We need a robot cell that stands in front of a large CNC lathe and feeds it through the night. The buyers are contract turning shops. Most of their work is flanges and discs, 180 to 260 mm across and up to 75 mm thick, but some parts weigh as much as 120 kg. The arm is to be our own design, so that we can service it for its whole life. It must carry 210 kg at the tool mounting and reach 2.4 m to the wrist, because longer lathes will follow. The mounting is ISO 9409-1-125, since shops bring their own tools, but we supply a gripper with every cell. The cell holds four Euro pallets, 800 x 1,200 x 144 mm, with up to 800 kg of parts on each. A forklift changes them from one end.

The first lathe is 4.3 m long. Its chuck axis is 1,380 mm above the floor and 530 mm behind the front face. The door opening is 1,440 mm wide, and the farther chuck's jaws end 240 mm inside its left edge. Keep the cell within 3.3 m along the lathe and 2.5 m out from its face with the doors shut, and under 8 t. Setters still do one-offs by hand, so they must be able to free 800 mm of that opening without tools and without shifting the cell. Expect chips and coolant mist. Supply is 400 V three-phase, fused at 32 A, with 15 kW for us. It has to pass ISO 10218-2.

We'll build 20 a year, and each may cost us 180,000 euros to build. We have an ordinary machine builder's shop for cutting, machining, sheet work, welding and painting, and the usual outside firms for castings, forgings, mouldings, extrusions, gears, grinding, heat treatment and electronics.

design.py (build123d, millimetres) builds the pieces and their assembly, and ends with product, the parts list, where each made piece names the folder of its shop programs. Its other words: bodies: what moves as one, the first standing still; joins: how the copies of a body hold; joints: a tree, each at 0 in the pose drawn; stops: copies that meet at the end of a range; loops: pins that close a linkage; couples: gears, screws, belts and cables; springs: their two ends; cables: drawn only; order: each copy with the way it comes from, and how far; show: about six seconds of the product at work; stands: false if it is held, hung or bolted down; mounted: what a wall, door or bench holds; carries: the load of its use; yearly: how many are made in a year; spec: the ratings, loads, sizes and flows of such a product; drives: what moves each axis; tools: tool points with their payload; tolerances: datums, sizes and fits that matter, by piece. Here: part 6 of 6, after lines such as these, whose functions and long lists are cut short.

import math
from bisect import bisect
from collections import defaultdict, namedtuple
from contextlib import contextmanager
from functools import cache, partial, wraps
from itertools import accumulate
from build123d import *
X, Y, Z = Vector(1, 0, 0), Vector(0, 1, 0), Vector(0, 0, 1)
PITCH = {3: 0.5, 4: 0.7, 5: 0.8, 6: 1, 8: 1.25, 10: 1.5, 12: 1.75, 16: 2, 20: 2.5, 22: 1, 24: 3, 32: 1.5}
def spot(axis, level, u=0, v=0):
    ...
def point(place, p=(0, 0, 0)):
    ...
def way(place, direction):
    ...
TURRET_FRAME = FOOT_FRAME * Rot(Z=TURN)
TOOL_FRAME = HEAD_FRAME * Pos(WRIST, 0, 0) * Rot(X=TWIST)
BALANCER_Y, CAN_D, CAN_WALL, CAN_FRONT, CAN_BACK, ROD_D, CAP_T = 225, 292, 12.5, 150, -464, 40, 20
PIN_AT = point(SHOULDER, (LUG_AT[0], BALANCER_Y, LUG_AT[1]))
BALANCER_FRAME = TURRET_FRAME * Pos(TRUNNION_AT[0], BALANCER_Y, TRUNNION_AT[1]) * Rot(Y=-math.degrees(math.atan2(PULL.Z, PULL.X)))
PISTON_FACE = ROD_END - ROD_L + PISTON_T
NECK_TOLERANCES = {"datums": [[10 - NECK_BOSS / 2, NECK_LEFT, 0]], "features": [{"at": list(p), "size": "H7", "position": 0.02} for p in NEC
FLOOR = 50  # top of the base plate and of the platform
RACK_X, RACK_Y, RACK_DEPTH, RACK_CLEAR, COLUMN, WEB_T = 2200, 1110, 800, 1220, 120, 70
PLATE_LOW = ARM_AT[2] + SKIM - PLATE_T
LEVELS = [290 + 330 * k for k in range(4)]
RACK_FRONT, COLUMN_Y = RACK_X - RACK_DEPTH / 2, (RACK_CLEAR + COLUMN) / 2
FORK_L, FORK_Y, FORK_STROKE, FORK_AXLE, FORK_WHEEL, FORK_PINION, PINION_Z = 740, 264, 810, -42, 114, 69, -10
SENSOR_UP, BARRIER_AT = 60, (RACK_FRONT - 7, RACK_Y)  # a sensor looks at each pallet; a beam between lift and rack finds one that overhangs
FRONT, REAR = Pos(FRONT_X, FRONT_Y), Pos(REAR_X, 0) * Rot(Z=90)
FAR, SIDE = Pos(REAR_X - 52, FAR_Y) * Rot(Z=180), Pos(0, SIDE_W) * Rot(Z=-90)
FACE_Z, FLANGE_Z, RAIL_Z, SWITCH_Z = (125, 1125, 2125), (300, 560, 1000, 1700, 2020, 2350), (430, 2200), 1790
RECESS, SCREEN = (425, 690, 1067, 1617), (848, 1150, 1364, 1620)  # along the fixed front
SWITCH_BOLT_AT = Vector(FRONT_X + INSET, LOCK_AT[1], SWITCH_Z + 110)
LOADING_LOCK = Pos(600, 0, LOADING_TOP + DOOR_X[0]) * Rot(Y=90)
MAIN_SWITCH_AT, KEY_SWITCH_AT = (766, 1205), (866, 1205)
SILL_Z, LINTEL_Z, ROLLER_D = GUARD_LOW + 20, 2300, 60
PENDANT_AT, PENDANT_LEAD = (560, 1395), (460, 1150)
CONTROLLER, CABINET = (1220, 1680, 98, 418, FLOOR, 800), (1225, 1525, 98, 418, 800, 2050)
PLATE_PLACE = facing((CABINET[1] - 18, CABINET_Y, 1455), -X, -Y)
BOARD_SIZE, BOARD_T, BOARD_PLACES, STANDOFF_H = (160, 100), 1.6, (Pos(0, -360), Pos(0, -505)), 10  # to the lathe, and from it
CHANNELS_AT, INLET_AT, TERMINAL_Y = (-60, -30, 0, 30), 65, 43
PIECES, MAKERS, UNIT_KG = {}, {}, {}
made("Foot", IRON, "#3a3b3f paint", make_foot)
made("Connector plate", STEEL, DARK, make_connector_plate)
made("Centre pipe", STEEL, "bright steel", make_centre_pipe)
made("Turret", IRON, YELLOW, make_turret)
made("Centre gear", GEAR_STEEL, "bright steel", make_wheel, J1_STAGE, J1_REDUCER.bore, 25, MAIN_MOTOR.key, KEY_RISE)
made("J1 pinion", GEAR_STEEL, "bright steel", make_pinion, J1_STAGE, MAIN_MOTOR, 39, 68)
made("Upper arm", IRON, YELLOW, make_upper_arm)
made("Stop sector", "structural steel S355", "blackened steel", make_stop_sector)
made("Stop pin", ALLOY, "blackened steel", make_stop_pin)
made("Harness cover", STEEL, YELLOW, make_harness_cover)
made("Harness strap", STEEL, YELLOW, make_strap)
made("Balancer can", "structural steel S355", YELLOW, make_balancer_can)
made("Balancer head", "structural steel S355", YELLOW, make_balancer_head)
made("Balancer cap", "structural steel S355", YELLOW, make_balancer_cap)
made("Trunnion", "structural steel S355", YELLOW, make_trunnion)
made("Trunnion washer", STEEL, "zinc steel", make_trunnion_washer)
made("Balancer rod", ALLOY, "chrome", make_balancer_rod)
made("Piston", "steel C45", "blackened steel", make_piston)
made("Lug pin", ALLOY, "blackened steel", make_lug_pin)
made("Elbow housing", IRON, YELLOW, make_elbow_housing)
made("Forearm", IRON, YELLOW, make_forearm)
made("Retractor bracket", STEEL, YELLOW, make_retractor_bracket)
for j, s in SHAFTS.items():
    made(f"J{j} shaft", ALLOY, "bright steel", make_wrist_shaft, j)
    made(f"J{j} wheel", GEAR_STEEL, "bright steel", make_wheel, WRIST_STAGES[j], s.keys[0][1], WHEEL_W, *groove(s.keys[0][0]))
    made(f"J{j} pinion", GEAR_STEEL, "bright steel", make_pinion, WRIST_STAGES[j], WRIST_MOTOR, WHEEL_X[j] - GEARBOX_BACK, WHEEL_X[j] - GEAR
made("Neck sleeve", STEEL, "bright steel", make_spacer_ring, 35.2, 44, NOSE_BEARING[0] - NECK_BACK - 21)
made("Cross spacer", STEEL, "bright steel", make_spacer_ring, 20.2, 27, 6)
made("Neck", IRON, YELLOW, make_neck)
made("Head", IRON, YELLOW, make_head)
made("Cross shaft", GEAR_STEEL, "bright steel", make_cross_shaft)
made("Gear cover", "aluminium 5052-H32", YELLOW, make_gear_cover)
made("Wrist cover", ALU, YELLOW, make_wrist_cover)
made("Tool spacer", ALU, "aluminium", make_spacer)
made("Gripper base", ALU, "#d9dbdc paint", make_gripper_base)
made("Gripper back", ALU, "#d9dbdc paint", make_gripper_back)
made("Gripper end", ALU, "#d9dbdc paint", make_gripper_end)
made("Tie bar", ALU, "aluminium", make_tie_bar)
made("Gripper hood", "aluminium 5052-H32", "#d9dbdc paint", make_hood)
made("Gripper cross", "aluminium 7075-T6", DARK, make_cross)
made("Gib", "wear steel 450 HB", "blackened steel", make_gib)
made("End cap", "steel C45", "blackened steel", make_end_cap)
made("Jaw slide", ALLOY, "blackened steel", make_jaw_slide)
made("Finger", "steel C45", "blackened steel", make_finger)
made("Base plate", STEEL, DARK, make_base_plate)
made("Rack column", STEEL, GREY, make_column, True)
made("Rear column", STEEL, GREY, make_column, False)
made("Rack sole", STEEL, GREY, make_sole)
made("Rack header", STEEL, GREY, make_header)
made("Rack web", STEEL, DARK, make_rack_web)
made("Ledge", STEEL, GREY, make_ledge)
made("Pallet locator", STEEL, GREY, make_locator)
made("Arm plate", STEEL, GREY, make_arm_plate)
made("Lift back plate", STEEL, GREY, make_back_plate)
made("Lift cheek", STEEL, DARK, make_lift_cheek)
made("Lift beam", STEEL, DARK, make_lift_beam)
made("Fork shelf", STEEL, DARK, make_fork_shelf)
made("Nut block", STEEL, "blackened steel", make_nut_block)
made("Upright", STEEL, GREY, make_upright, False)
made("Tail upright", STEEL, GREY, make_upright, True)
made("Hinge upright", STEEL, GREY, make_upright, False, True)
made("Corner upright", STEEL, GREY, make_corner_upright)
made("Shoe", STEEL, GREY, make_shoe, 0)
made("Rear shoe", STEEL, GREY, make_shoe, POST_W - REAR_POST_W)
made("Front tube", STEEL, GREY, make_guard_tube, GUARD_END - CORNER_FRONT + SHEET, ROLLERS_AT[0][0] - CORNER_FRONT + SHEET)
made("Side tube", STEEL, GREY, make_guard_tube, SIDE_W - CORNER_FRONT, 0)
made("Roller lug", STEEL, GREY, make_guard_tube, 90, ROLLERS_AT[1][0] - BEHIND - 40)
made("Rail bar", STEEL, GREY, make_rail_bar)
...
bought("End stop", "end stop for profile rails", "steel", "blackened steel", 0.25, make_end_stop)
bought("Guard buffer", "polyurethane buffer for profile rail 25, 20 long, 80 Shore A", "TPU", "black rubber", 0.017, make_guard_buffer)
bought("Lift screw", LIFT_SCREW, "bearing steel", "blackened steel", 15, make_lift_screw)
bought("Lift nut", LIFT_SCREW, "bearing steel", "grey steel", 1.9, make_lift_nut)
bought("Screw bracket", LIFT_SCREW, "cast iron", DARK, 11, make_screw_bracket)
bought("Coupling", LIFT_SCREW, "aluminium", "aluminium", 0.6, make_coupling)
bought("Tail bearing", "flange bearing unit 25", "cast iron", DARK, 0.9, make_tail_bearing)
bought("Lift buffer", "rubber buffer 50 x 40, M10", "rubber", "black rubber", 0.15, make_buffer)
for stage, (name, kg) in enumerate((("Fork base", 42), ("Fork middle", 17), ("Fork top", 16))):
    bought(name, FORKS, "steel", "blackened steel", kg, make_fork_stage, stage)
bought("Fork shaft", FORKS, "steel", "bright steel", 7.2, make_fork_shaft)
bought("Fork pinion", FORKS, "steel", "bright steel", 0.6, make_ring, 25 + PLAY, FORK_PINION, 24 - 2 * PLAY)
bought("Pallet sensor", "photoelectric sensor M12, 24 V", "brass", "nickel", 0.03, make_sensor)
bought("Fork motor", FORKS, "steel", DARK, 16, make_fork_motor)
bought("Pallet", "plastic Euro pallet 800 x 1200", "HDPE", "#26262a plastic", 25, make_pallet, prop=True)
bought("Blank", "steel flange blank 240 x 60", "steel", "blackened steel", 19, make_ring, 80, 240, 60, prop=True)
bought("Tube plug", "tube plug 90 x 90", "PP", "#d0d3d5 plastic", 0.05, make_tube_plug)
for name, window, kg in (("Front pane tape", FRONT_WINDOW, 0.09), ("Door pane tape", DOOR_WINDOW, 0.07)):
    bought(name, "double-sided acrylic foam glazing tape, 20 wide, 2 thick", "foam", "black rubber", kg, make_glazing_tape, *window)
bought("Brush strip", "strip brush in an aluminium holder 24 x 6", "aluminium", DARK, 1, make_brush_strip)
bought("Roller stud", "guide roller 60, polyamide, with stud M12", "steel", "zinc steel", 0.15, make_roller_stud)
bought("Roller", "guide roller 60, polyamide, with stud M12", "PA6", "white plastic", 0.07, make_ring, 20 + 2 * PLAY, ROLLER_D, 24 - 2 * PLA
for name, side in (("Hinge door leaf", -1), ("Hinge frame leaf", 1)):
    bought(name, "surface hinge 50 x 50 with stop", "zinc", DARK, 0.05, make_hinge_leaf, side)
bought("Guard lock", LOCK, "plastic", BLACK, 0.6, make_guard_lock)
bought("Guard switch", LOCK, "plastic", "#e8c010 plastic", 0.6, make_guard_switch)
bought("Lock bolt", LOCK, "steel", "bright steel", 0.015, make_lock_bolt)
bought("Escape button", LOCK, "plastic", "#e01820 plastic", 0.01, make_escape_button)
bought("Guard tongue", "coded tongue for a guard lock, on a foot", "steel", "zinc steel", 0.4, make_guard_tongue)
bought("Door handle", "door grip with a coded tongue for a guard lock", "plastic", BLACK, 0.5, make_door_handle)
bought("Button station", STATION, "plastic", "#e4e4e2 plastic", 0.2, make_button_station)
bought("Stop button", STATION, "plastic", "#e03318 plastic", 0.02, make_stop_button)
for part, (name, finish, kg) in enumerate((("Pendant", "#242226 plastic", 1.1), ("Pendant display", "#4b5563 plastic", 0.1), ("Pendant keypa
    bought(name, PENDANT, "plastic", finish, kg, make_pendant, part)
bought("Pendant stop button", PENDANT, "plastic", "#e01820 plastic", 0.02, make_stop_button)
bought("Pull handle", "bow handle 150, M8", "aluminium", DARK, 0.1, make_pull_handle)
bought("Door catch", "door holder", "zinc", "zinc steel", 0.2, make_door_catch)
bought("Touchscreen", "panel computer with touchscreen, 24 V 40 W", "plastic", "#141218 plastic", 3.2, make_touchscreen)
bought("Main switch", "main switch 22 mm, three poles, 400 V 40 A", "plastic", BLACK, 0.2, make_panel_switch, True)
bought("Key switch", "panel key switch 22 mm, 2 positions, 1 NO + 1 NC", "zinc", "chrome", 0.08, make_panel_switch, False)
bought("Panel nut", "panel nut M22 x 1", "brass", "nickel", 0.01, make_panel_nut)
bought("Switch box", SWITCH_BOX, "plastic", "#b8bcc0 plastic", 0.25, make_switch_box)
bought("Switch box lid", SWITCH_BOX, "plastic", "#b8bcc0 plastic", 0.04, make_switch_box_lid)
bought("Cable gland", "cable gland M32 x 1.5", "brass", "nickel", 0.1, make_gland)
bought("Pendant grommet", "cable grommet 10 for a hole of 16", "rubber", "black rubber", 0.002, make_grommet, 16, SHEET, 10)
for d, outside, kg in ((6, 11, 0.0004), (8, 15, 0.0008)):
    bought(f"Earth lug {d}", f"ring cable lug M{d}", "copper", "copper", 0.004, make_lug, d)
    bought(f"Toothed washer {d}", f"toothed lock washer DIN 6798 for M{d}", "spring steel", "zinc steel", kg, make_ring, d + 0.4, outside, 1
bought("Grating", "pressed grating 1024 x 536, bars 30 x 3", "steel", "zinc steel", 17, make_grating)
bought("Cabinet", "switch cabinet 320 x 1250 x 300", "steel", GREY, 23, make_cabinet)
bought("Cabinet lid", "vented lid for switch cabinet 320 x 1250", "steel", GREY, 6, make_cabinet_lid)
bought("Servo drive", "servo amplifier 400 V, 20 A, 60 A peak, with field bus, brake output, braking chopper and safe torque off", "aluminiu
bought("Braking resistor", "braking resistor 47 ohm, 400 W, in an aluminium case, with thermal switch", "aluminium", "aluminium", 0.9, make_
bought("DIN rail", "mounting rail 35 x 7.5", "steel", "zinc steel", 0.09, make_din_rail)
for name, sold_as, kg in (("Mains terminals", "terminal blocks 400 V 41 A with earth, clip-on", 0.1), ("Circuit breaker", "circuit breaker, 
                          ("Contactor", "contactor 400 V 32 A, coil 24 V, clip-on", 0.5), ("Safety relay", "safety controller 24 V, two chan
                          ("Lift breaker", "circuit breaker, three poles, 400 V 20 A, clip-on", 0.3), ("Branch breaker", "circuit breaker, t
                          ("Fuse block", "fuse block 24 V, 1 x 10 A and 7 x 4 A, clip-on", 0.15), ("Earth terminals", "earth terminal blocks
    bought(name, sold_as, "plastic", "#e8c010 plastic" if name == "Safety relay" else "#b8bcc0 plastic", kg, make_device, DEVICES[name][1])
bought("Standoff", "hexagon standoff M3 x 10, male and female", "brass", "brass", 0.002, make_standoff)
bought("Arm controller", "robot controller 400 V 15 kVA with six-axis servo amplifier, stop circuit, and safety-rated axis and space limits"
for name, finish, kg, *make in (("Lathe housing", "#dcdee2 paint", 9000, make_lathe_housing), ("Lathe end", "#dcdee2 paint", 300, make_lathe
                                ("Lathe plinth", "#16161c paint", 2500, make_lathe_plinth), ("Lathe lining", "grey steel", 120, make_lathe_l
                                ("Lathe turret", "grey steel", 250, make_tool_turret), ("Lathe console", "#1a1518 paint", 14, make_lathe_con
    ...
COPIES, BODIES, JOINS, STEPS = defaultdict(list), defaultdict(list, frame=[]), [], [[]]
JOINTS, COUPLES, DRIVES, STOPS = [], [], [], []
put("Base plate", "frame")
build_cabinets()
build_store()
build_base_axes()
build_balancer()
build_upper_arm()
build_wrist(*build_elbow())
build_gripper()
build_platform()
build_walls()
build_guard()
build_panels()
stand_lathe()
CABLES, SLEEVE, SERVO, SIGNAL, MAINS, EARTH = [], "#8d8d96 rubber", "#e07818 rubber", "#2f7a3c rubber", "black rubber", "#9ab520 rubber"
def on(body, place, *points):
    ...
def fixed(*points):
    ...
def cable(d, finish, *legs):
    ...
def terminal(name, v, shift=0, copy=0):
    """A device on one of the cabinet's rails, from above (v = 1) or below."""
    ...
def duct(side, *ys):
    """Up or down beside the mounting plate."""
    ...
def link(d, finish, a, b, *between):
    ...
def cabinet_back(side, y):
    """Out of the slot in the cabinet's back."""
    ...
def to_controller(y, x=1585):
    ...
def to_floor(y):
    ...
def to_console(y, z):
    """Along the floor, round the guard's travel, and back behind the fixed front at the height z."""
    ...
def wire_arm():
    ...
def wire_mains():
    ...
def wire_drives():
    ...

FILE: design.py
def wire_signals():
    link(6, SIGNAL, terminal("Power supply", -1, -20), terminal("Fuse block", -1, 12))
    link(5, SIGNAL, terminal("Fuse block", -1, -12), terminal("Safety relay", -1, 14))
    for k in range(2):
        link(5, SIGNAL, terminal("Safety relay", 1, 6 * k), terminal("Contactor", -1, 16, k), on("frame", PLATE_PLACE, (-80, -90, 120), (10 + 50 * k, 25, 120)))
    to_lathe = lambda s: to_floor(232)[:3] + fixed((1722, 262, FLOOR + 35), (1730, 320, FLOOR + 10), (1730, 380, FLOOR + 6), (1715, 480, FLOOR + 6), (1600, 530, FLOOR + 6), *((1470 + s, y, FLOOR + 6) for y in (680, 900, 1400, 1900, 2040)), (1440 + s, 2170, 75), (1420 + s, 2300, 120))
    for n, place in enumerate(BOARD_PLACES):
        board = lambda u, v: on("frame", PLATE_PLACE * place, (u + 10, v * 72, 60), (u, v * 64, STANDOFF_H + 12), (u, v * (TERMINAL_Y + 4), STANDOFF_H + 7))
        link(5, SIGNAL, terminal("Fuse block", -1, 5 * n), board(INLET_AT - 2, 1))
        for k, u in enumerate(CHANNELS_AT):
            s, ends = 6 * (4 * n + k), [board(u - 2, 1), board(u, -1)][::-1 if n else 1]
            link(5, SIGNAL, ends[0], to_controller(280 + s), cabinet_back(1, 280 + s)[1:])
            link(5, SIGNAL, ends[1], to_lathe(s), cabinet_back(1, 232)[1:])
    relay = lambda y, *onward: cable(8, SIGNAL, terminal("Safety relay", -1)[::-1], duct(-1, -320), cabinet_back(-1, y), *onward)
    relay(375, to_controller(375))
    relay(238, to_lathe(52))
    relay(200, to_console(200, 1120), fixed((2000, -30, 1180), point(FRONT, (KEY_SWITCH_AT[0], 50, KEY_SWITCH_AT[1]))))
    relay(190, to_console(190, 960), fixed((1900, -28, 960), (1300, -28, 960), (1130, -22, 1300), (SWITCH_BOLT_AT.X, -28, 1650), (SWITCH_BOLT_AT.X, -30, SWITCH_Z - 45)))
    x1, z0 = SCREEN[1:3]
    screen = lambda x: on("frame", FRONT, (x, 72, z0 - 60), (x, 55, z0 + 40))
    link(6, SIGNAL, terminal("Fuse block", -1, -5), screen(x1 - 60), duct(-1, -320), cabinet_back(-1, 180), to_console(180, 1160))
    link(6, SIGNAL, to_controller(170, 1655)[1:], screen(x1 - 90), to_console(170, 1145))
    x, z = PENDANT_AT
    cable(10, MAINS, on("frame", FRONT, (x - 45, 25, z - 200), (x - 50, 28, z - 260), (x - 80, 40, z - 270), spot(Y, 68, *PENDANT_LEAD), spot(Y, 88, *PENDANT_LEAD), (RECESS[0] + 45, 90, 1060)),
          fixed((1700, -28, 900)), to_console(155, 900)[::-1], to_controller(155, 1655)[1:])
    for k, z in enumerate(LEVELS):
        y = RACK_Y - COLUMN_Y + WEB_T / 2 + 10
        link(4, SIGNAL, to_controller(205 + 5 * k, 1655)[1:], fixed((RACK_X - 6, y, z + SENSOR_UP)), to_floor(205 + 5 * k),
             fixed((1860, 215 + 5 * k, FLOOR + 12), (1960, 270, FLOOR + 14), (1985, 400, 95), (2010, y + 5, 110), *((2100 + 15 * k, y, up) for up in (200, z - 40)), (RACK_X - 40, y, z + SENSOR_UP - 10)))
    link(4, SIGNAL, to_controller(228, 1655)[1:], fixed((BARRIER_AT[0] - 6, BARRIER_AT[1], FLOOR + 8)), to_floor(228)[:3], fixed((1728, 258, FLOOR + 35), (1738, 320, FLOOR + 10), *((x, y, FLOOR + 6) for x, y in ((1738, 400), (1738, 560), (1760, 1050)))))
    under = PLATE_LOW - 8
    link(4, SIGNAL, to_controller(235, 1655)[1:], fixed((BARRIER_AT[0], BARRIER_AT[1] - 6, under)), fixed((1655, 235, 1450), (1690, 245, under - 45), (1745, 275, under - 10), *((1785, y, under) for y in (400, 700, 1000))))
    from_roof = lambda s: fixed((1480, 135 + s, CABINET[5] + 60), (1420, 130 + s, CABINET[5] + 20)) + duct(1, 480, 100, -90) + terminal("Safety relay", 1, 15)
    cable(6, SIGNAL, on("frame", REAR * LOADING_LOCK, (520, 0, 900), (510, 25, 890), (470, 30, 760)), fixed((2620, 900, 1690), (2615, 420, 1690), (2480, 230, 1740), (2000, 125, 1800), (1650, 125, 2060)), from_roof(12))
    for s, (x, z) in zip((0, 7), ((485, 1265), (520, 900))):
        loop = fixed((1470, 66 + s, 1700), (1560, 66 + s, 1560), (1650, 70 + s, 1700), (1610, 95 + s, 2040))  # it is drawn out as the guard slides
        cable(6, SIGNAL, on("guard", SIDE, (x, 0, z), (x, 25, z + 5), (x - 20, 60, z + 80), (x - 20, 90, z + 250), (x - 20, 98, 2100), (x, 98, 2250), *((u, 98, LINTEL_Z) for u in (x + 100, 800, 1200, 1600, 1720))),
              on("guard", Pos(), *((u, 98, LINTEL_Z) for u in (180, 300, 700, 1200, 1370)), (1450, 90, 2230)), loop, from_roof(s))


wire_arm()
wire_mains()
wire_drives()
wire_signals()

OVER, PICK, BEFORE, INSIDE, CHUCK = ({f"J{k}": q for k, q in enumerate(pose, 1)} for pose in (
    (16, 7, -47, 35, -109, -23), (16, 100, -29, 31, -176, 12), (-21, 39, -26, -50, -20, -151), (-38, 91, -7, -118, -3, -92), (-35, 92, 1, -110, -5, -99)))
SHOW = [{"move": move, "seconds": seconds} for move, seconds in (
    ({**OVER, "lift": LEVELS[2] - LEVELS[3]}, 0.9), ({"forks": FORK_STROKE / 2}, 0.5), ({"forks": -FORK_STROKE / 2}, 0.7), ({**PICK, "lift": 0}, 0.9), ({"jaws": -45}, 0.3), (OVER, 0.7),
    ({**BEFORE, "forks": 0}, 0.8), (INSIDE, 0.8), (CHUCK, 0.4), ({"jaws": 0}, 0.3))]

def describe(name, shape):
    """A bought piece's threads, and its share by volume of its unit's mass."""
    entry = PIECES[name]
    threads = [h for h in shape.features("hole") if h.kind in ("tap", "stud")]
    if threads:
        entry["threads"] = [{"male": h.kind == "stud", "d": h.d, "pitch": PITCH[h.d], "from": list(h.at), "to": list(h.at + h.into * h.depth)} for h in threads]
    if entry["bought"] in UNIT_KG:
        kg, case = UNIT_KG[entry["bought"]]
        volume = sum(MAKERS[part]().volume * len(COPIES[part]) for part in PIECES if PIECES[part].get("bought") == entry["bought"]) / len(COPIES[case])
        entry["grams"] = round(1000 * kg * shape.volume / volume)


def copies(name):
    shape = MAKERS[name]()
    if "grams" in PIECES[name]:
        describe(name, shape)
    return [place * shape for place in COPIES[name]]


if __name__ == "__main__":
    assembly = Compound(children=[
        *copies("Foot"),  # Foot
        *copies("Connector plate"),  # Connector plate
        *copies("Centre pipe"),  # Centre pipe
        *copies("Turret"),  # Turret
        *copies("Centre gear"),  # Centre gear
        *copies("J1 pinion"),  # J1 pinion
        *copies("Upper arm"),  # Upper arm
        *copies("Stop sector"),  # Stop sector
        *copies("Stop pin"),  # Stop pin
        *copies("Harness cover"),  # Harness cover
        *copies("Harness strap"),  # Harness strap
        *copies("Balancer can"),  # Balancer can
        *copies("Balancer head"),  # Balancer head
        *copies("Balancer cap"),  # Balancer cap
        *copies("Trunnion"),  # Trunnion
        *copies("Trunnion washer"),  # Trunnion washer
        *copies("Balancer rod"),  # Balancer rod
        *copies("Piston"),  # Piston
        *copies("Lug pin"),  # Lug pin
        *copies("Elbow housing"),  # Elbow housing
        *copies("Forearm"),  # Forearm
        *copies("Retractor bracket"),  # Retractor bracket
        *copies("J4 shaft"),  # J4 shaft
        *copies("J4 wheel"),  # J4 wheel
        *copies("J4 pinion"),  # J4 pinion
        *copies("J5 shaft"),  # J5 shaft
        *copies("J5 wheel"),  # J5 wheel
        *copies("J5 pinion"),  # J5 pinion
        *copies("J6 shaft"),  # J6 shaft
        *copies("J6 wheel"),  # J6 wheel
        *copies("J6 pinion"),  # J6 pinion
        *copies("Neck sleeve"),  # Neck sleeve
        *copies("Cross spacer"),  # Cross spacer
        *copies("Neck"),  # Neck
        *copies("Head"),  # Head
        *copies("Cross shaft"),  # Cross shaft
        *copies("Gear cover"),  # Gear cover
        *copies("Wrist cover"),  # Wrist cover
        *copies("Tool spacer"),  # Tool spacer
        *copies("Gripper base"),  # Gripper base
        *copies("Gripper back"),  # Gripper back
        *copies("Gripper end"),  # Gripper end
        *copies("Tie bar"),  # Tie bar
        *copies("Gripper hood"),  # Gripper hood
        *copies("Gripper cross"),  # Gripper cross
        *copies("Gib"),  # Gib
        *copies("End cap"),  # End cap
        *copies("Jaw slide"),  # Jaw slide
        *copies("Finger"),  # Finger
        *copies("Base plate"),  # Base plate
        *copies("Rack column"),  # Rack column
        *copies("Rear column"),  # Rear column
        *copies("Rack sole"),  # Rack sole
        *copies("Rack header"),  # Rack header
        *copies("Rack web"),  # Rack web
        *copies("Ledge"),  # Ledge
        *copies("Pallet locator"),  # Pallet locator
        *copies("Arm plate"),  # Arm plate
        *copies("Lift back plate"),  # Lift back plate
        *copies("Lift cheek"),  # Lift cheek
        *copies("Lift beam"),  # Lift beam
        *copies("Fork shelf"),  # Fork shelf
        *copies("Nut block"),  # Nut block
        *copies("Upright"),  # Upright
        *copies("Tail upright"),  # Tail upright
        *copies("Hinge upright"),  # Hinge upright
        *copies("Corner upright"),  # Corner upright
        *copies("Shoe"),  # Shoe
        *copies("Rear shoe"),  # Rear shoe
        *copies("Front tube"),  # Front tube
        *copies("Side tube"),  # Side tube
        *copies("Roller lug"),  # Roller lug
        *copies("Rail bar"),  # Rail bar
        *copies("Left post"),  # Left post
        *copies("Right post"),  # Right post
        *copies("Rear post"),  # Rear post
        *copies("Hinge post"),  # Hinge post
        *copies("Guard post"),  # Guard post
        *copies("Corner post"),  # Corner post
        *copies("Closing post"),  # Closing post
        *copies("Console panel"),  # Console panel
        *copies("Pendant recess"),  # Pendant recess
        *copies("Front header"),  # Front header
        *copies("Rear panel"),  # Rear panel
        *copies("Loading door"),  # Loading door
        *copies("Far panel"),  # Far panel
        *copies("Lower guard panel"),  # Lower guard panel
        *copies("Window panel"),  # Window panel
        *copies("Upper guard panel"),  # Upper guard panel
        *copies("Door header"),  # Door header
        *copies("Door surround"),  # Door surround
        *copies("Door"),  # Door
        *copies("Front pane"),  # Front pane
        *copies("Door pane"),  # Door pane
        *copies("Track"),  # Track
        *copies("Edge bearer"),  # Edge bearer
        *copies("Bearer"),  # Bearer
        *copies("Deck cover"),  # Deck cover
        *copies("Front ramp"),  # Front ramp
        *copies("Side ramp"),  # Side ramp
        *copies("Ramp end"),  # Ramp end
        *copies("Mounting plate"),  # Mounting plate
        *copies("Interface board"),  # Interface board
        *copies("Main motor housing"),  # Main motor housing
        *copies("Main motor stator"),  # Main motor stator
        *copies("Main motor rotor"),  # Main motor rotor
        *copies("Main motor bearing"),  # Main motor bearing
        *copies("Main motor brake"),  # Main motor brake
        *copies("Main motor encoder"),  # Main motor encoder
        *copies("Main motor cap"),  # Main motor cap
        *copies("Wrist motor housing"),  # Wrist motor housing
        *copies("Wrist motor stator"),  # Wrist motor stator
        *copies("Wrist motor rotor"),  # Wrist motor rotor
        *copies("Wrist motor bearing"),  # Wrist motor bearing
        *copies("Wrist motor brake"),  # Wrist motor brake
        *copies("Wrist motor encoder"),  # Wrist motor encoder
        *copies("Wrist motor cap"),  # Wrist motor cap
        *copies("J1 reducer case"),  # J1 reducer case
        *copies("J1 reducer carrier"),  # J1 reducer carrier
        *copies("J1 reducer input"),  # J1 reducer input
        *copies("J1 reducer bearing"),  # J1 reducer bearing
        *copies("J1 reducer disc"),  # J1 reducer disc
        *copies("J1 reducer seal"),  # J1 reducer seal
        *copies("J2 reducer case"),  # J2 reducer case
        *copies("J2 reducer carrier"),  # J2 reducer carrier
        *copies("J2 reducer input"),  # J2 reducer input
        *copies("J2 reducer bearing"),  # J2 reducer bearing
        *copies("J2 reducer disc"),  # J2 reducer disc
        *copies("J2 reducer seal"),  # J2 reducer seal
        *copies("J3 reducer case"),  # J3 reducer case
        *copies("J3 reducer carrier"),  # J3 reducer carrier
        *copies("J3 reducer input"),  # J3 reducer input
        *copies("J3 reducer bearing"),  # J3 reducer bearing
        *copies("J3 reducer disc"),  # J3 reducer disc
        *copies("J3 reducer seal"),  # J3 reducer seal
        *copies("J4 reducer case"),  # J4 reducer case
        *copies("J4 reducer carrier"),  # J4 reducer carrier
        *copies("J4 reducer input"),  # J4 reducer input
        *copies("J4 reducer bearing"),  # J4 reducer bearing
        *copies("J4 reducer disc"),  # J4 reducer disc
        *copies("J4 reducer seal"),  # J4 reducer seal
        *copies("J5 reducer case"),  # J5 reducer case
        *copies("J5 reducer carrier"),  # J5 reducer carrier
        *copies("J5 reducer input"),  # J5 reducer input
        *copies("J5 reducer bearing"),  # J5 reducer bearing
        *copies("J5 reducer disc"),  # J5 reducer disc
        *copies("J5 reducer seal"),  # J5 reducer seal
        *copies("J6 reducer case"),  # J6 reducer case
        *copies("J6 reducer carrier"),  # J6 reducer carrier
        *copies("J6 reducer input"),  # J6 reducer input
        *copies("J6 reducer bearing"),  # J6 reducer bearing
        *copies("J6 reducer disc"),  # J6 reducer disc
        *copies("J6 reducer seal"),  # J6 reducer seal
        *copies("Bearing 7301 inner"),  # Bearing 7301 inner
        *copies("Bearing 7301 outer"),  # Bearing 7301 outer
        *copies("Bearing 6804 inner"),  # Bearing 6804 inner
        *copies("Bearing 6804 outer"),  # Bearing 6804 outer
        *copies("Bearing 6204 inner"),  # Bearing 6204 inner
        *copies("Bearing 6204 outer"),  # Bearing 6204 outer
        *copies("Bearing 6204 2RS inner"),  # Bearing 6204 2RS inner
        *copies("Bearing 6204 2RS outer"),  # Bearing 6204 2RS outer
        *copies("Bearing 6010 inner"),  # Bearing 6010 inner
        *copies("Bearing 6010 outer"),  # Bearing 6010 outer
        *copies("Bearing 6207 inner"),  # Bearing 6207 inner
        *copies("Bearing 6207 outer"),  # Bearing 6207 outer
        *copies("Bearing 6307 inner"),  # Bearing 6307 inner
        *copies("Bearing 6307 outer"),  # Bearing 6307 outer
        *copies("Needle bearing"),  # Needle bearing
        *copies("Steady bush"),  # Steady bush
        *copies("Steady jacket"),  # Steady jacket
        *copies("Needle bearing 35"),  # Needle bearing 35
        *copies("Thrust bearing 20"),  # Thrust bearing 20
        *copies("Thrust bearing 35"),  # Thrust bearing 35
        *copies("Thrust bearing 12"),  # Thrust bearing 12
        *copies("Screw bush"),  # Screw bush
        *copies("Support ring"),  # Support ring
        *copies("Key"),  # Key
        *copies("Key 5"),  # Key 5
        *copies("Key 6"),  # Key 6
        *copies("J5 bevel pinion"),  # J5 bevel pinion
        *copies("J5 bevel wheel"),  # J5 bevel wheel
        *copies("J6 bevel pinion"),  # J6 bevel pinion
        *copies("J6 bevel"),  # J6 bevel
        *copies("Crown gear"),  # Crown gear
        *copies("Jaw pinion"),  # Jaw pinion
        *copies("Pipe seal"),  # Pipe seal
        *copies("Stop sleeve"),  # Stop sleeve
        *copies("Socket nut"),  # Socket nut
        *copies("Set screw"),  # Set screw
        *copies("Tool dowel"),  # Tool dowel
        *copies("J5 dowel"),  # J5 dowel
        *copies("Foot socket"),  # Foot socket
        *copies("Battery box"),  # Battery box
        *copies("Trunnion bush"),  # Trunnion bush
        *copies("Rod bush"),  # Rod bush
        *copies("Balancer spring"),  # Balancer spring
        *copies("Inner spring"),  # Inner spring
        *copies("Rod end"),  # Rod end
        *copies("Pin washer"),  # Pin washer
        *copies("Jack plug"),  # Jack plug
        *copies("Cable retractor"),  # Cable retractor
        *copies("Cable eye"),  # Cable eye
        *copies("Junction box"),  # Junction box
        *copies("Junction terminals"),  # Junction terminals
        *copies("Junction lid"),  # Junction lid
        *copies("Grease plug"),  # Grease plug
        *copies("Grease nipple"),  # Grease nipple
        *copies("Jaw screw"),  # Jaw screw
        *copies("Jaw nut"),  # Jaw nut
        *copies("Gripper drive"),  # Gripper drive
        *copies("Gripper drive shaft"),  # Gripper drive shaft
        *copies("Tool plug"),  # Tool plug
        *copies("Blind grommet"),  # Blind grommet
        *copies("Lift rail"),  # Lift rail
        *copies("Lift carriage"),  # Lift carriage
        *copies("Guard rail"),  # Guard rail
        *copies("Guard carriage"),  # Guard carriage
        *copies("End stop"),  # End stop
        *copies("Guard buffer"),  # Guard buffer
        *copies("Lift screw"),  # Lift screw
        *copies("Lift nut"),  # Lift nut
        *copies("Screw bracket"),  # Screw bracket
        *copies("Coupling"),  # Coupling
        *copies("Tail bearing"),  # Tail bearing
        *copies("Lift buffer"),  # Lift buffer
        *copies("Fork base"),  # Fork base
        *copies("Fork middle"),  # Fork middle
        *copies("Fork top"),  # Fork top
        *copies("Fork shaft"),  # Fork shaft
        *copies("Fork pinion"),  # Fork pinion
        *copies("Pallet sensor"),  # Pallet sensor
        *copies("Fork motor"),  # Fork motor
        *copies("Pallet"),  # Pallet
        *copies("Blank"),  # Blank
        *copies("Tube plug"),  # Tube plug
        *copies("Front pane tape"),  # Front pane tape
        *copies("Door pane tape"),  # Door pane tape
        *copies("Brush strip"),  # Brush strip
        *copies("Roller stud"),  # Roller stud
        *copies("Roller"),  # Roller
        *copies("Hinge door leaf"),  # Hinge door leaf
        *copies("Hinge frame leaf"),  # Hinge frame leaf
        *copies("Guard lock"),  # Guard lock
        *copies("Guard switch"),  # Guard switch
        *copies("Lock bolt"),  # Lock bolt
        *copies("Escape button"),  # Escape button
        *copies("Guard tongue"),  # Guard tongue
        *copies("Door handle"),  # Door handle
        *copies("Button station"),  # Button station
        *copies("Stop button"),  # Stop button
        *copies("Pendant"),  # Pendant
        *copies("Pendant display"),  # Pendant display
        *copies("Pendant keypad"),  # Pendant keypad
        *copies("Pendant stop button"),  # Pendant stop button
        *copies("Pull handle"),  # Pull handle
        *copies("Door catch"),  # Door catch
        *copies("Touchscreen"),  # Touchscreen
        *copies("Main switch"),  # Main switch
        *copies("Key switch"),  # Key switch
        *copies("Panel nut"),  # Panel nut
        *copies("Switch box"),  # Switch box
        *copies("Switch box lid"),  # Switch box lid
        *copies("Cable gland"),  # Cable gland
        *copies("Pendant grommet"),  # Pendant grommet
        *copies("Earth lug 6"),  # Earth lug 6
        *copies("Toothed washer 6"),  # Toothed washer 6
        *copies("Earth lug 8"),  # Earth lug 8
        *copies("Toothed washer 8"),  # Toothed washer 8
        *copies("Grating"),  # Grating
        *copies("Cabinet"),  # Cabinet
        *copies("Cabinet lid"),  # Cabinet lid
        *copies("Servo drive"),  # Servo drive
        *copies("Braking resistor"),  # Braking resistor
        *copies("DIN rail"),  # DIN rail
        *copies("Mains terminals"),  # Mains terminals
        *copies("Circuit breaker"),  # Circuit breaker
        *copies("Contactor"),  # Contactor
        *copies("Safety relay"),  # Safety relay
        *copies("Power supply"),  # Power supply
        *copies("Lift breaker"),  # Lift breaker
        *copies("Branch breaker"),  # Branch breaker
        *copies("Fuse block"),  # Fuse block
        *copies("Earth terminals"),  # Earth terminals
        *copies("Standoff"),  # Standoff
        *copies("Arm controller"),  # Arm controller
        *copies("Lathe housing"),  # Lathe housing
        *copies("Lathe end"),  # Lathe end
        *copies("Lathe door"),  # Lathe door
        *copies("Lathe plinth"),  # Lathe plinth
        *copies("Lathe lining"),  # Lathe lining
        *copies("Lathe chuck"),  # Lathe chuck
        *copies("Lathe turret"),  # Lathe turret
        *copies("Lathe console"),  # Lathe console
        *copies("Lathe screen"),  # Lathe screen
        *copies("Lathe keyboard"),  # Lathe keyboard
        *copies("Lathe handle"),  # Lathe handle
        *copies("Lathe stop button"),  # Lathe stop button
        *copies("Lathe console arm"),  # Lathe console arm
        *copies("Screw M8x25"),  # Screw M8x25
        *copies("Screw M8x16"),  # Screw M8x16
        *copies("Screw M8x20"),  # Screw M8x20
        *copies("Screw M5x8"),  # Screw M5x8
        *copies("Screw M5x6"),  # Screw M5x6
        *copies("Screw M3x6"),  # Screw M3x6
        *copies("Screw M6x10"),  # Screw M6x10
        *copies("Screw M8x12"),  # Screw M8x12
        *copies("Button screw M6x12"),  # Button screw M6x12
        *copies("Screw M16x50"),  # Screw M16x50
        *copies("Screw M12x25"),  # Screw M12x25
        *copies("Screw M8x30"),  # Screw M8x30
        *copies("Screw M8x35"),  # Screw M8x35
        *copies("Screw M12x45"),  # Screw M12x45
        *copies("Screw M10x25"),  # Screw M10x25
        *copies("Screw M16x75"),  # Screw M16x75
        *copies("Screw M10x30"),  # Screw M10x30
        *copies("Screw M12x35"),  # Screw M12x35
        *copies("Screw M20x65"),  # Screw M20x65
        *copies("Screw M4x10"),  # Screw M4x10
        *copies("Screw M6x16"),  # Screw M6x16
        *copies("Screw M16x110"),  # Screw M16x110
        *copies("Screw M12x65"),  # Screw M12x65
        *copies("Screw M12x60"),  # Screw M12x60
        *copies("Screw M12x50"),  # Screw M12x50
        *copies("Screw M6x35"),  # Screw M6x35
        *copies("Screw M16x70"),  # Screw M16x70
        *copies("Screw M12x110"),  # Screw M12x110
        *copies("Button screw M6x10"),  # Button screw M6x10
        *copies("Screw M10x60"),  # Screw M10x60
        *copies("Screw M10x45"),  # Screw M10x45
        *copies("Screw M10x80"),  # Screw M10x80
        *copies("Screw M6x20"),  # Screw M6x20
        *copies("Screw M5x16"),  # Screw M5x16
        *copies("Screw M8x40"),  # Screw M8x40
        *copies("Screw M10x35"),  # Screw M10x35
        *copies("Screw M8x50"),  # Screw M8x50
        *copies("Screw M6x45"),  # Screw M6x45
        *copies("Screw M4x16"),  # Screw M4x16
        *copies("Button screw M6x30"),  # Button screw M6x30
        *copies("Button screw M10x25"),  # Button screw M10x25
        *copies("Button screw M6x20"),  # Button screw M6x20
        *copies("Button screw M5x12"),  # Button screw M5x12
        *copies("Screw M6x25"),  # Screw M6x25
        *copies("Nut M12"),  # Nut M12
        *copies("Screw M6x12"),  # Screw M6x12
        *copies("Nut M5"),  # Nut M5
        *copies("Screw M5x10"),  # Screw M5x10
        *copies("Screw M8x10"),  # Screw M8x10
    ])

product = {
    "name": "Machine tending cell with a 210 kg arm",
    "yearly": 20,
    "pieces": PIECES,
    "bodies": dict(BODIES),
    "joins": JOINS,
    "joints": JOINTS,
    "stops": STOPS,
    "couples": COUPLES,
    "loops": [{"between": ["balancer rod", "upper arm"], "at": list(point(TURRET_FRAME, PIN_AT)), "axis": list(way(TURRET_FRAME, Y))}],
    "springs": [{"copy": name, "from": ["balancer rod", list(point(BALANCER_FRAME, X * PISTON_FACE))], "to": ["balancer", list(point(BALANCER_FRAME, X * (CAN_FRONT - 5)))]}
                for name in ("Balancer spring-1", "Inner spring-1")],
    "drives": DRIVES,
    "tools": [{"on": "J6 reducer carrier-1", "at": list(TOOL_FRAME.position), "payload_kg": 210}],
    # Supply: 400 V, three phases and earth, 32 A, through a gland and the enclosed main switch to the terminals and the main breaker, all in 6 mm2. Behind the breaker:
    #   the arm's controller (15 kVA); a 6 A breaker and the 24 V 20 A supply; two contactors in series, and then a breaker for each of the four servo drives
    #   (20 A and 2.5 mm2 for each lift drive, 6 A and 1 mm2 for forks and gripper). The earth terminals bond the mounting plate and the base plate.
    # J1 to J6: motor and 24 V brake on an orange lead, encoder on a green one, from the controller's amplifier by the foot's three sockets and the centre pipe;
    #   J3 to J6 by the grey harness and the junction box. Four cells in the foot keep the encoders' counts.
    # Lift motors: drives 1 and 2, an orange and a green lead each; each drive has a braking resistor, whose thermal switch stops it. Fork motor: drive 3, one hybrid lead that hangs in a loop from the lift.
    # Gripper motor: drive 4, one hybrid lead by the harness, the retractor on the forearm and the tool plug. Each drive has its own 24 V brake output.
    # Three leads run from drive to drive: the controller's field bus, which also keeps the two lift drives in step, 24 V, and safe torque off.
    # 24 V: the fuse block feeds the drives and their brakes (10 A, 1.5 mm2) and, with 4 A a way, the safety relay, both interface boards and the touchscreen, whose network lead goes to the controller.
    # The safety relay reads the stop button, the key switch and the three guard locks on two channels, and draws the locks' bolts only at standstill.
    #   It drops both contactors, the drives' safe torque off, and the external stops of the controller and the lathe, whose own stop buttons it reads in turn.
    # One interface board passes four of the controller's outputs to the lathe, free of potential; the other brings back door open, spindle stopped, chuck clamped and cycle ended.
    # The pendant, the four pallet sensors and the overhang beam (24 V) plug into the controller.
    "cables": CABLES,
    "order": STEPS[0],
    "tolerances": {"Neck": NECK_TOLERANCES},
    "show": SHOW,
    "stands": False,
    "mounted": ["Base plate-1", "Track-1", "Lathe plinth-1"],
    "carries": [{"on": ["Pallet-4"], "newtons": 8000}, {"on": ["Fork top-1", "Fork top-2"], "newtons": 8250}],
    "spec": {"grams": 7_000_000, "volts": 400, "watts": 15000},
}
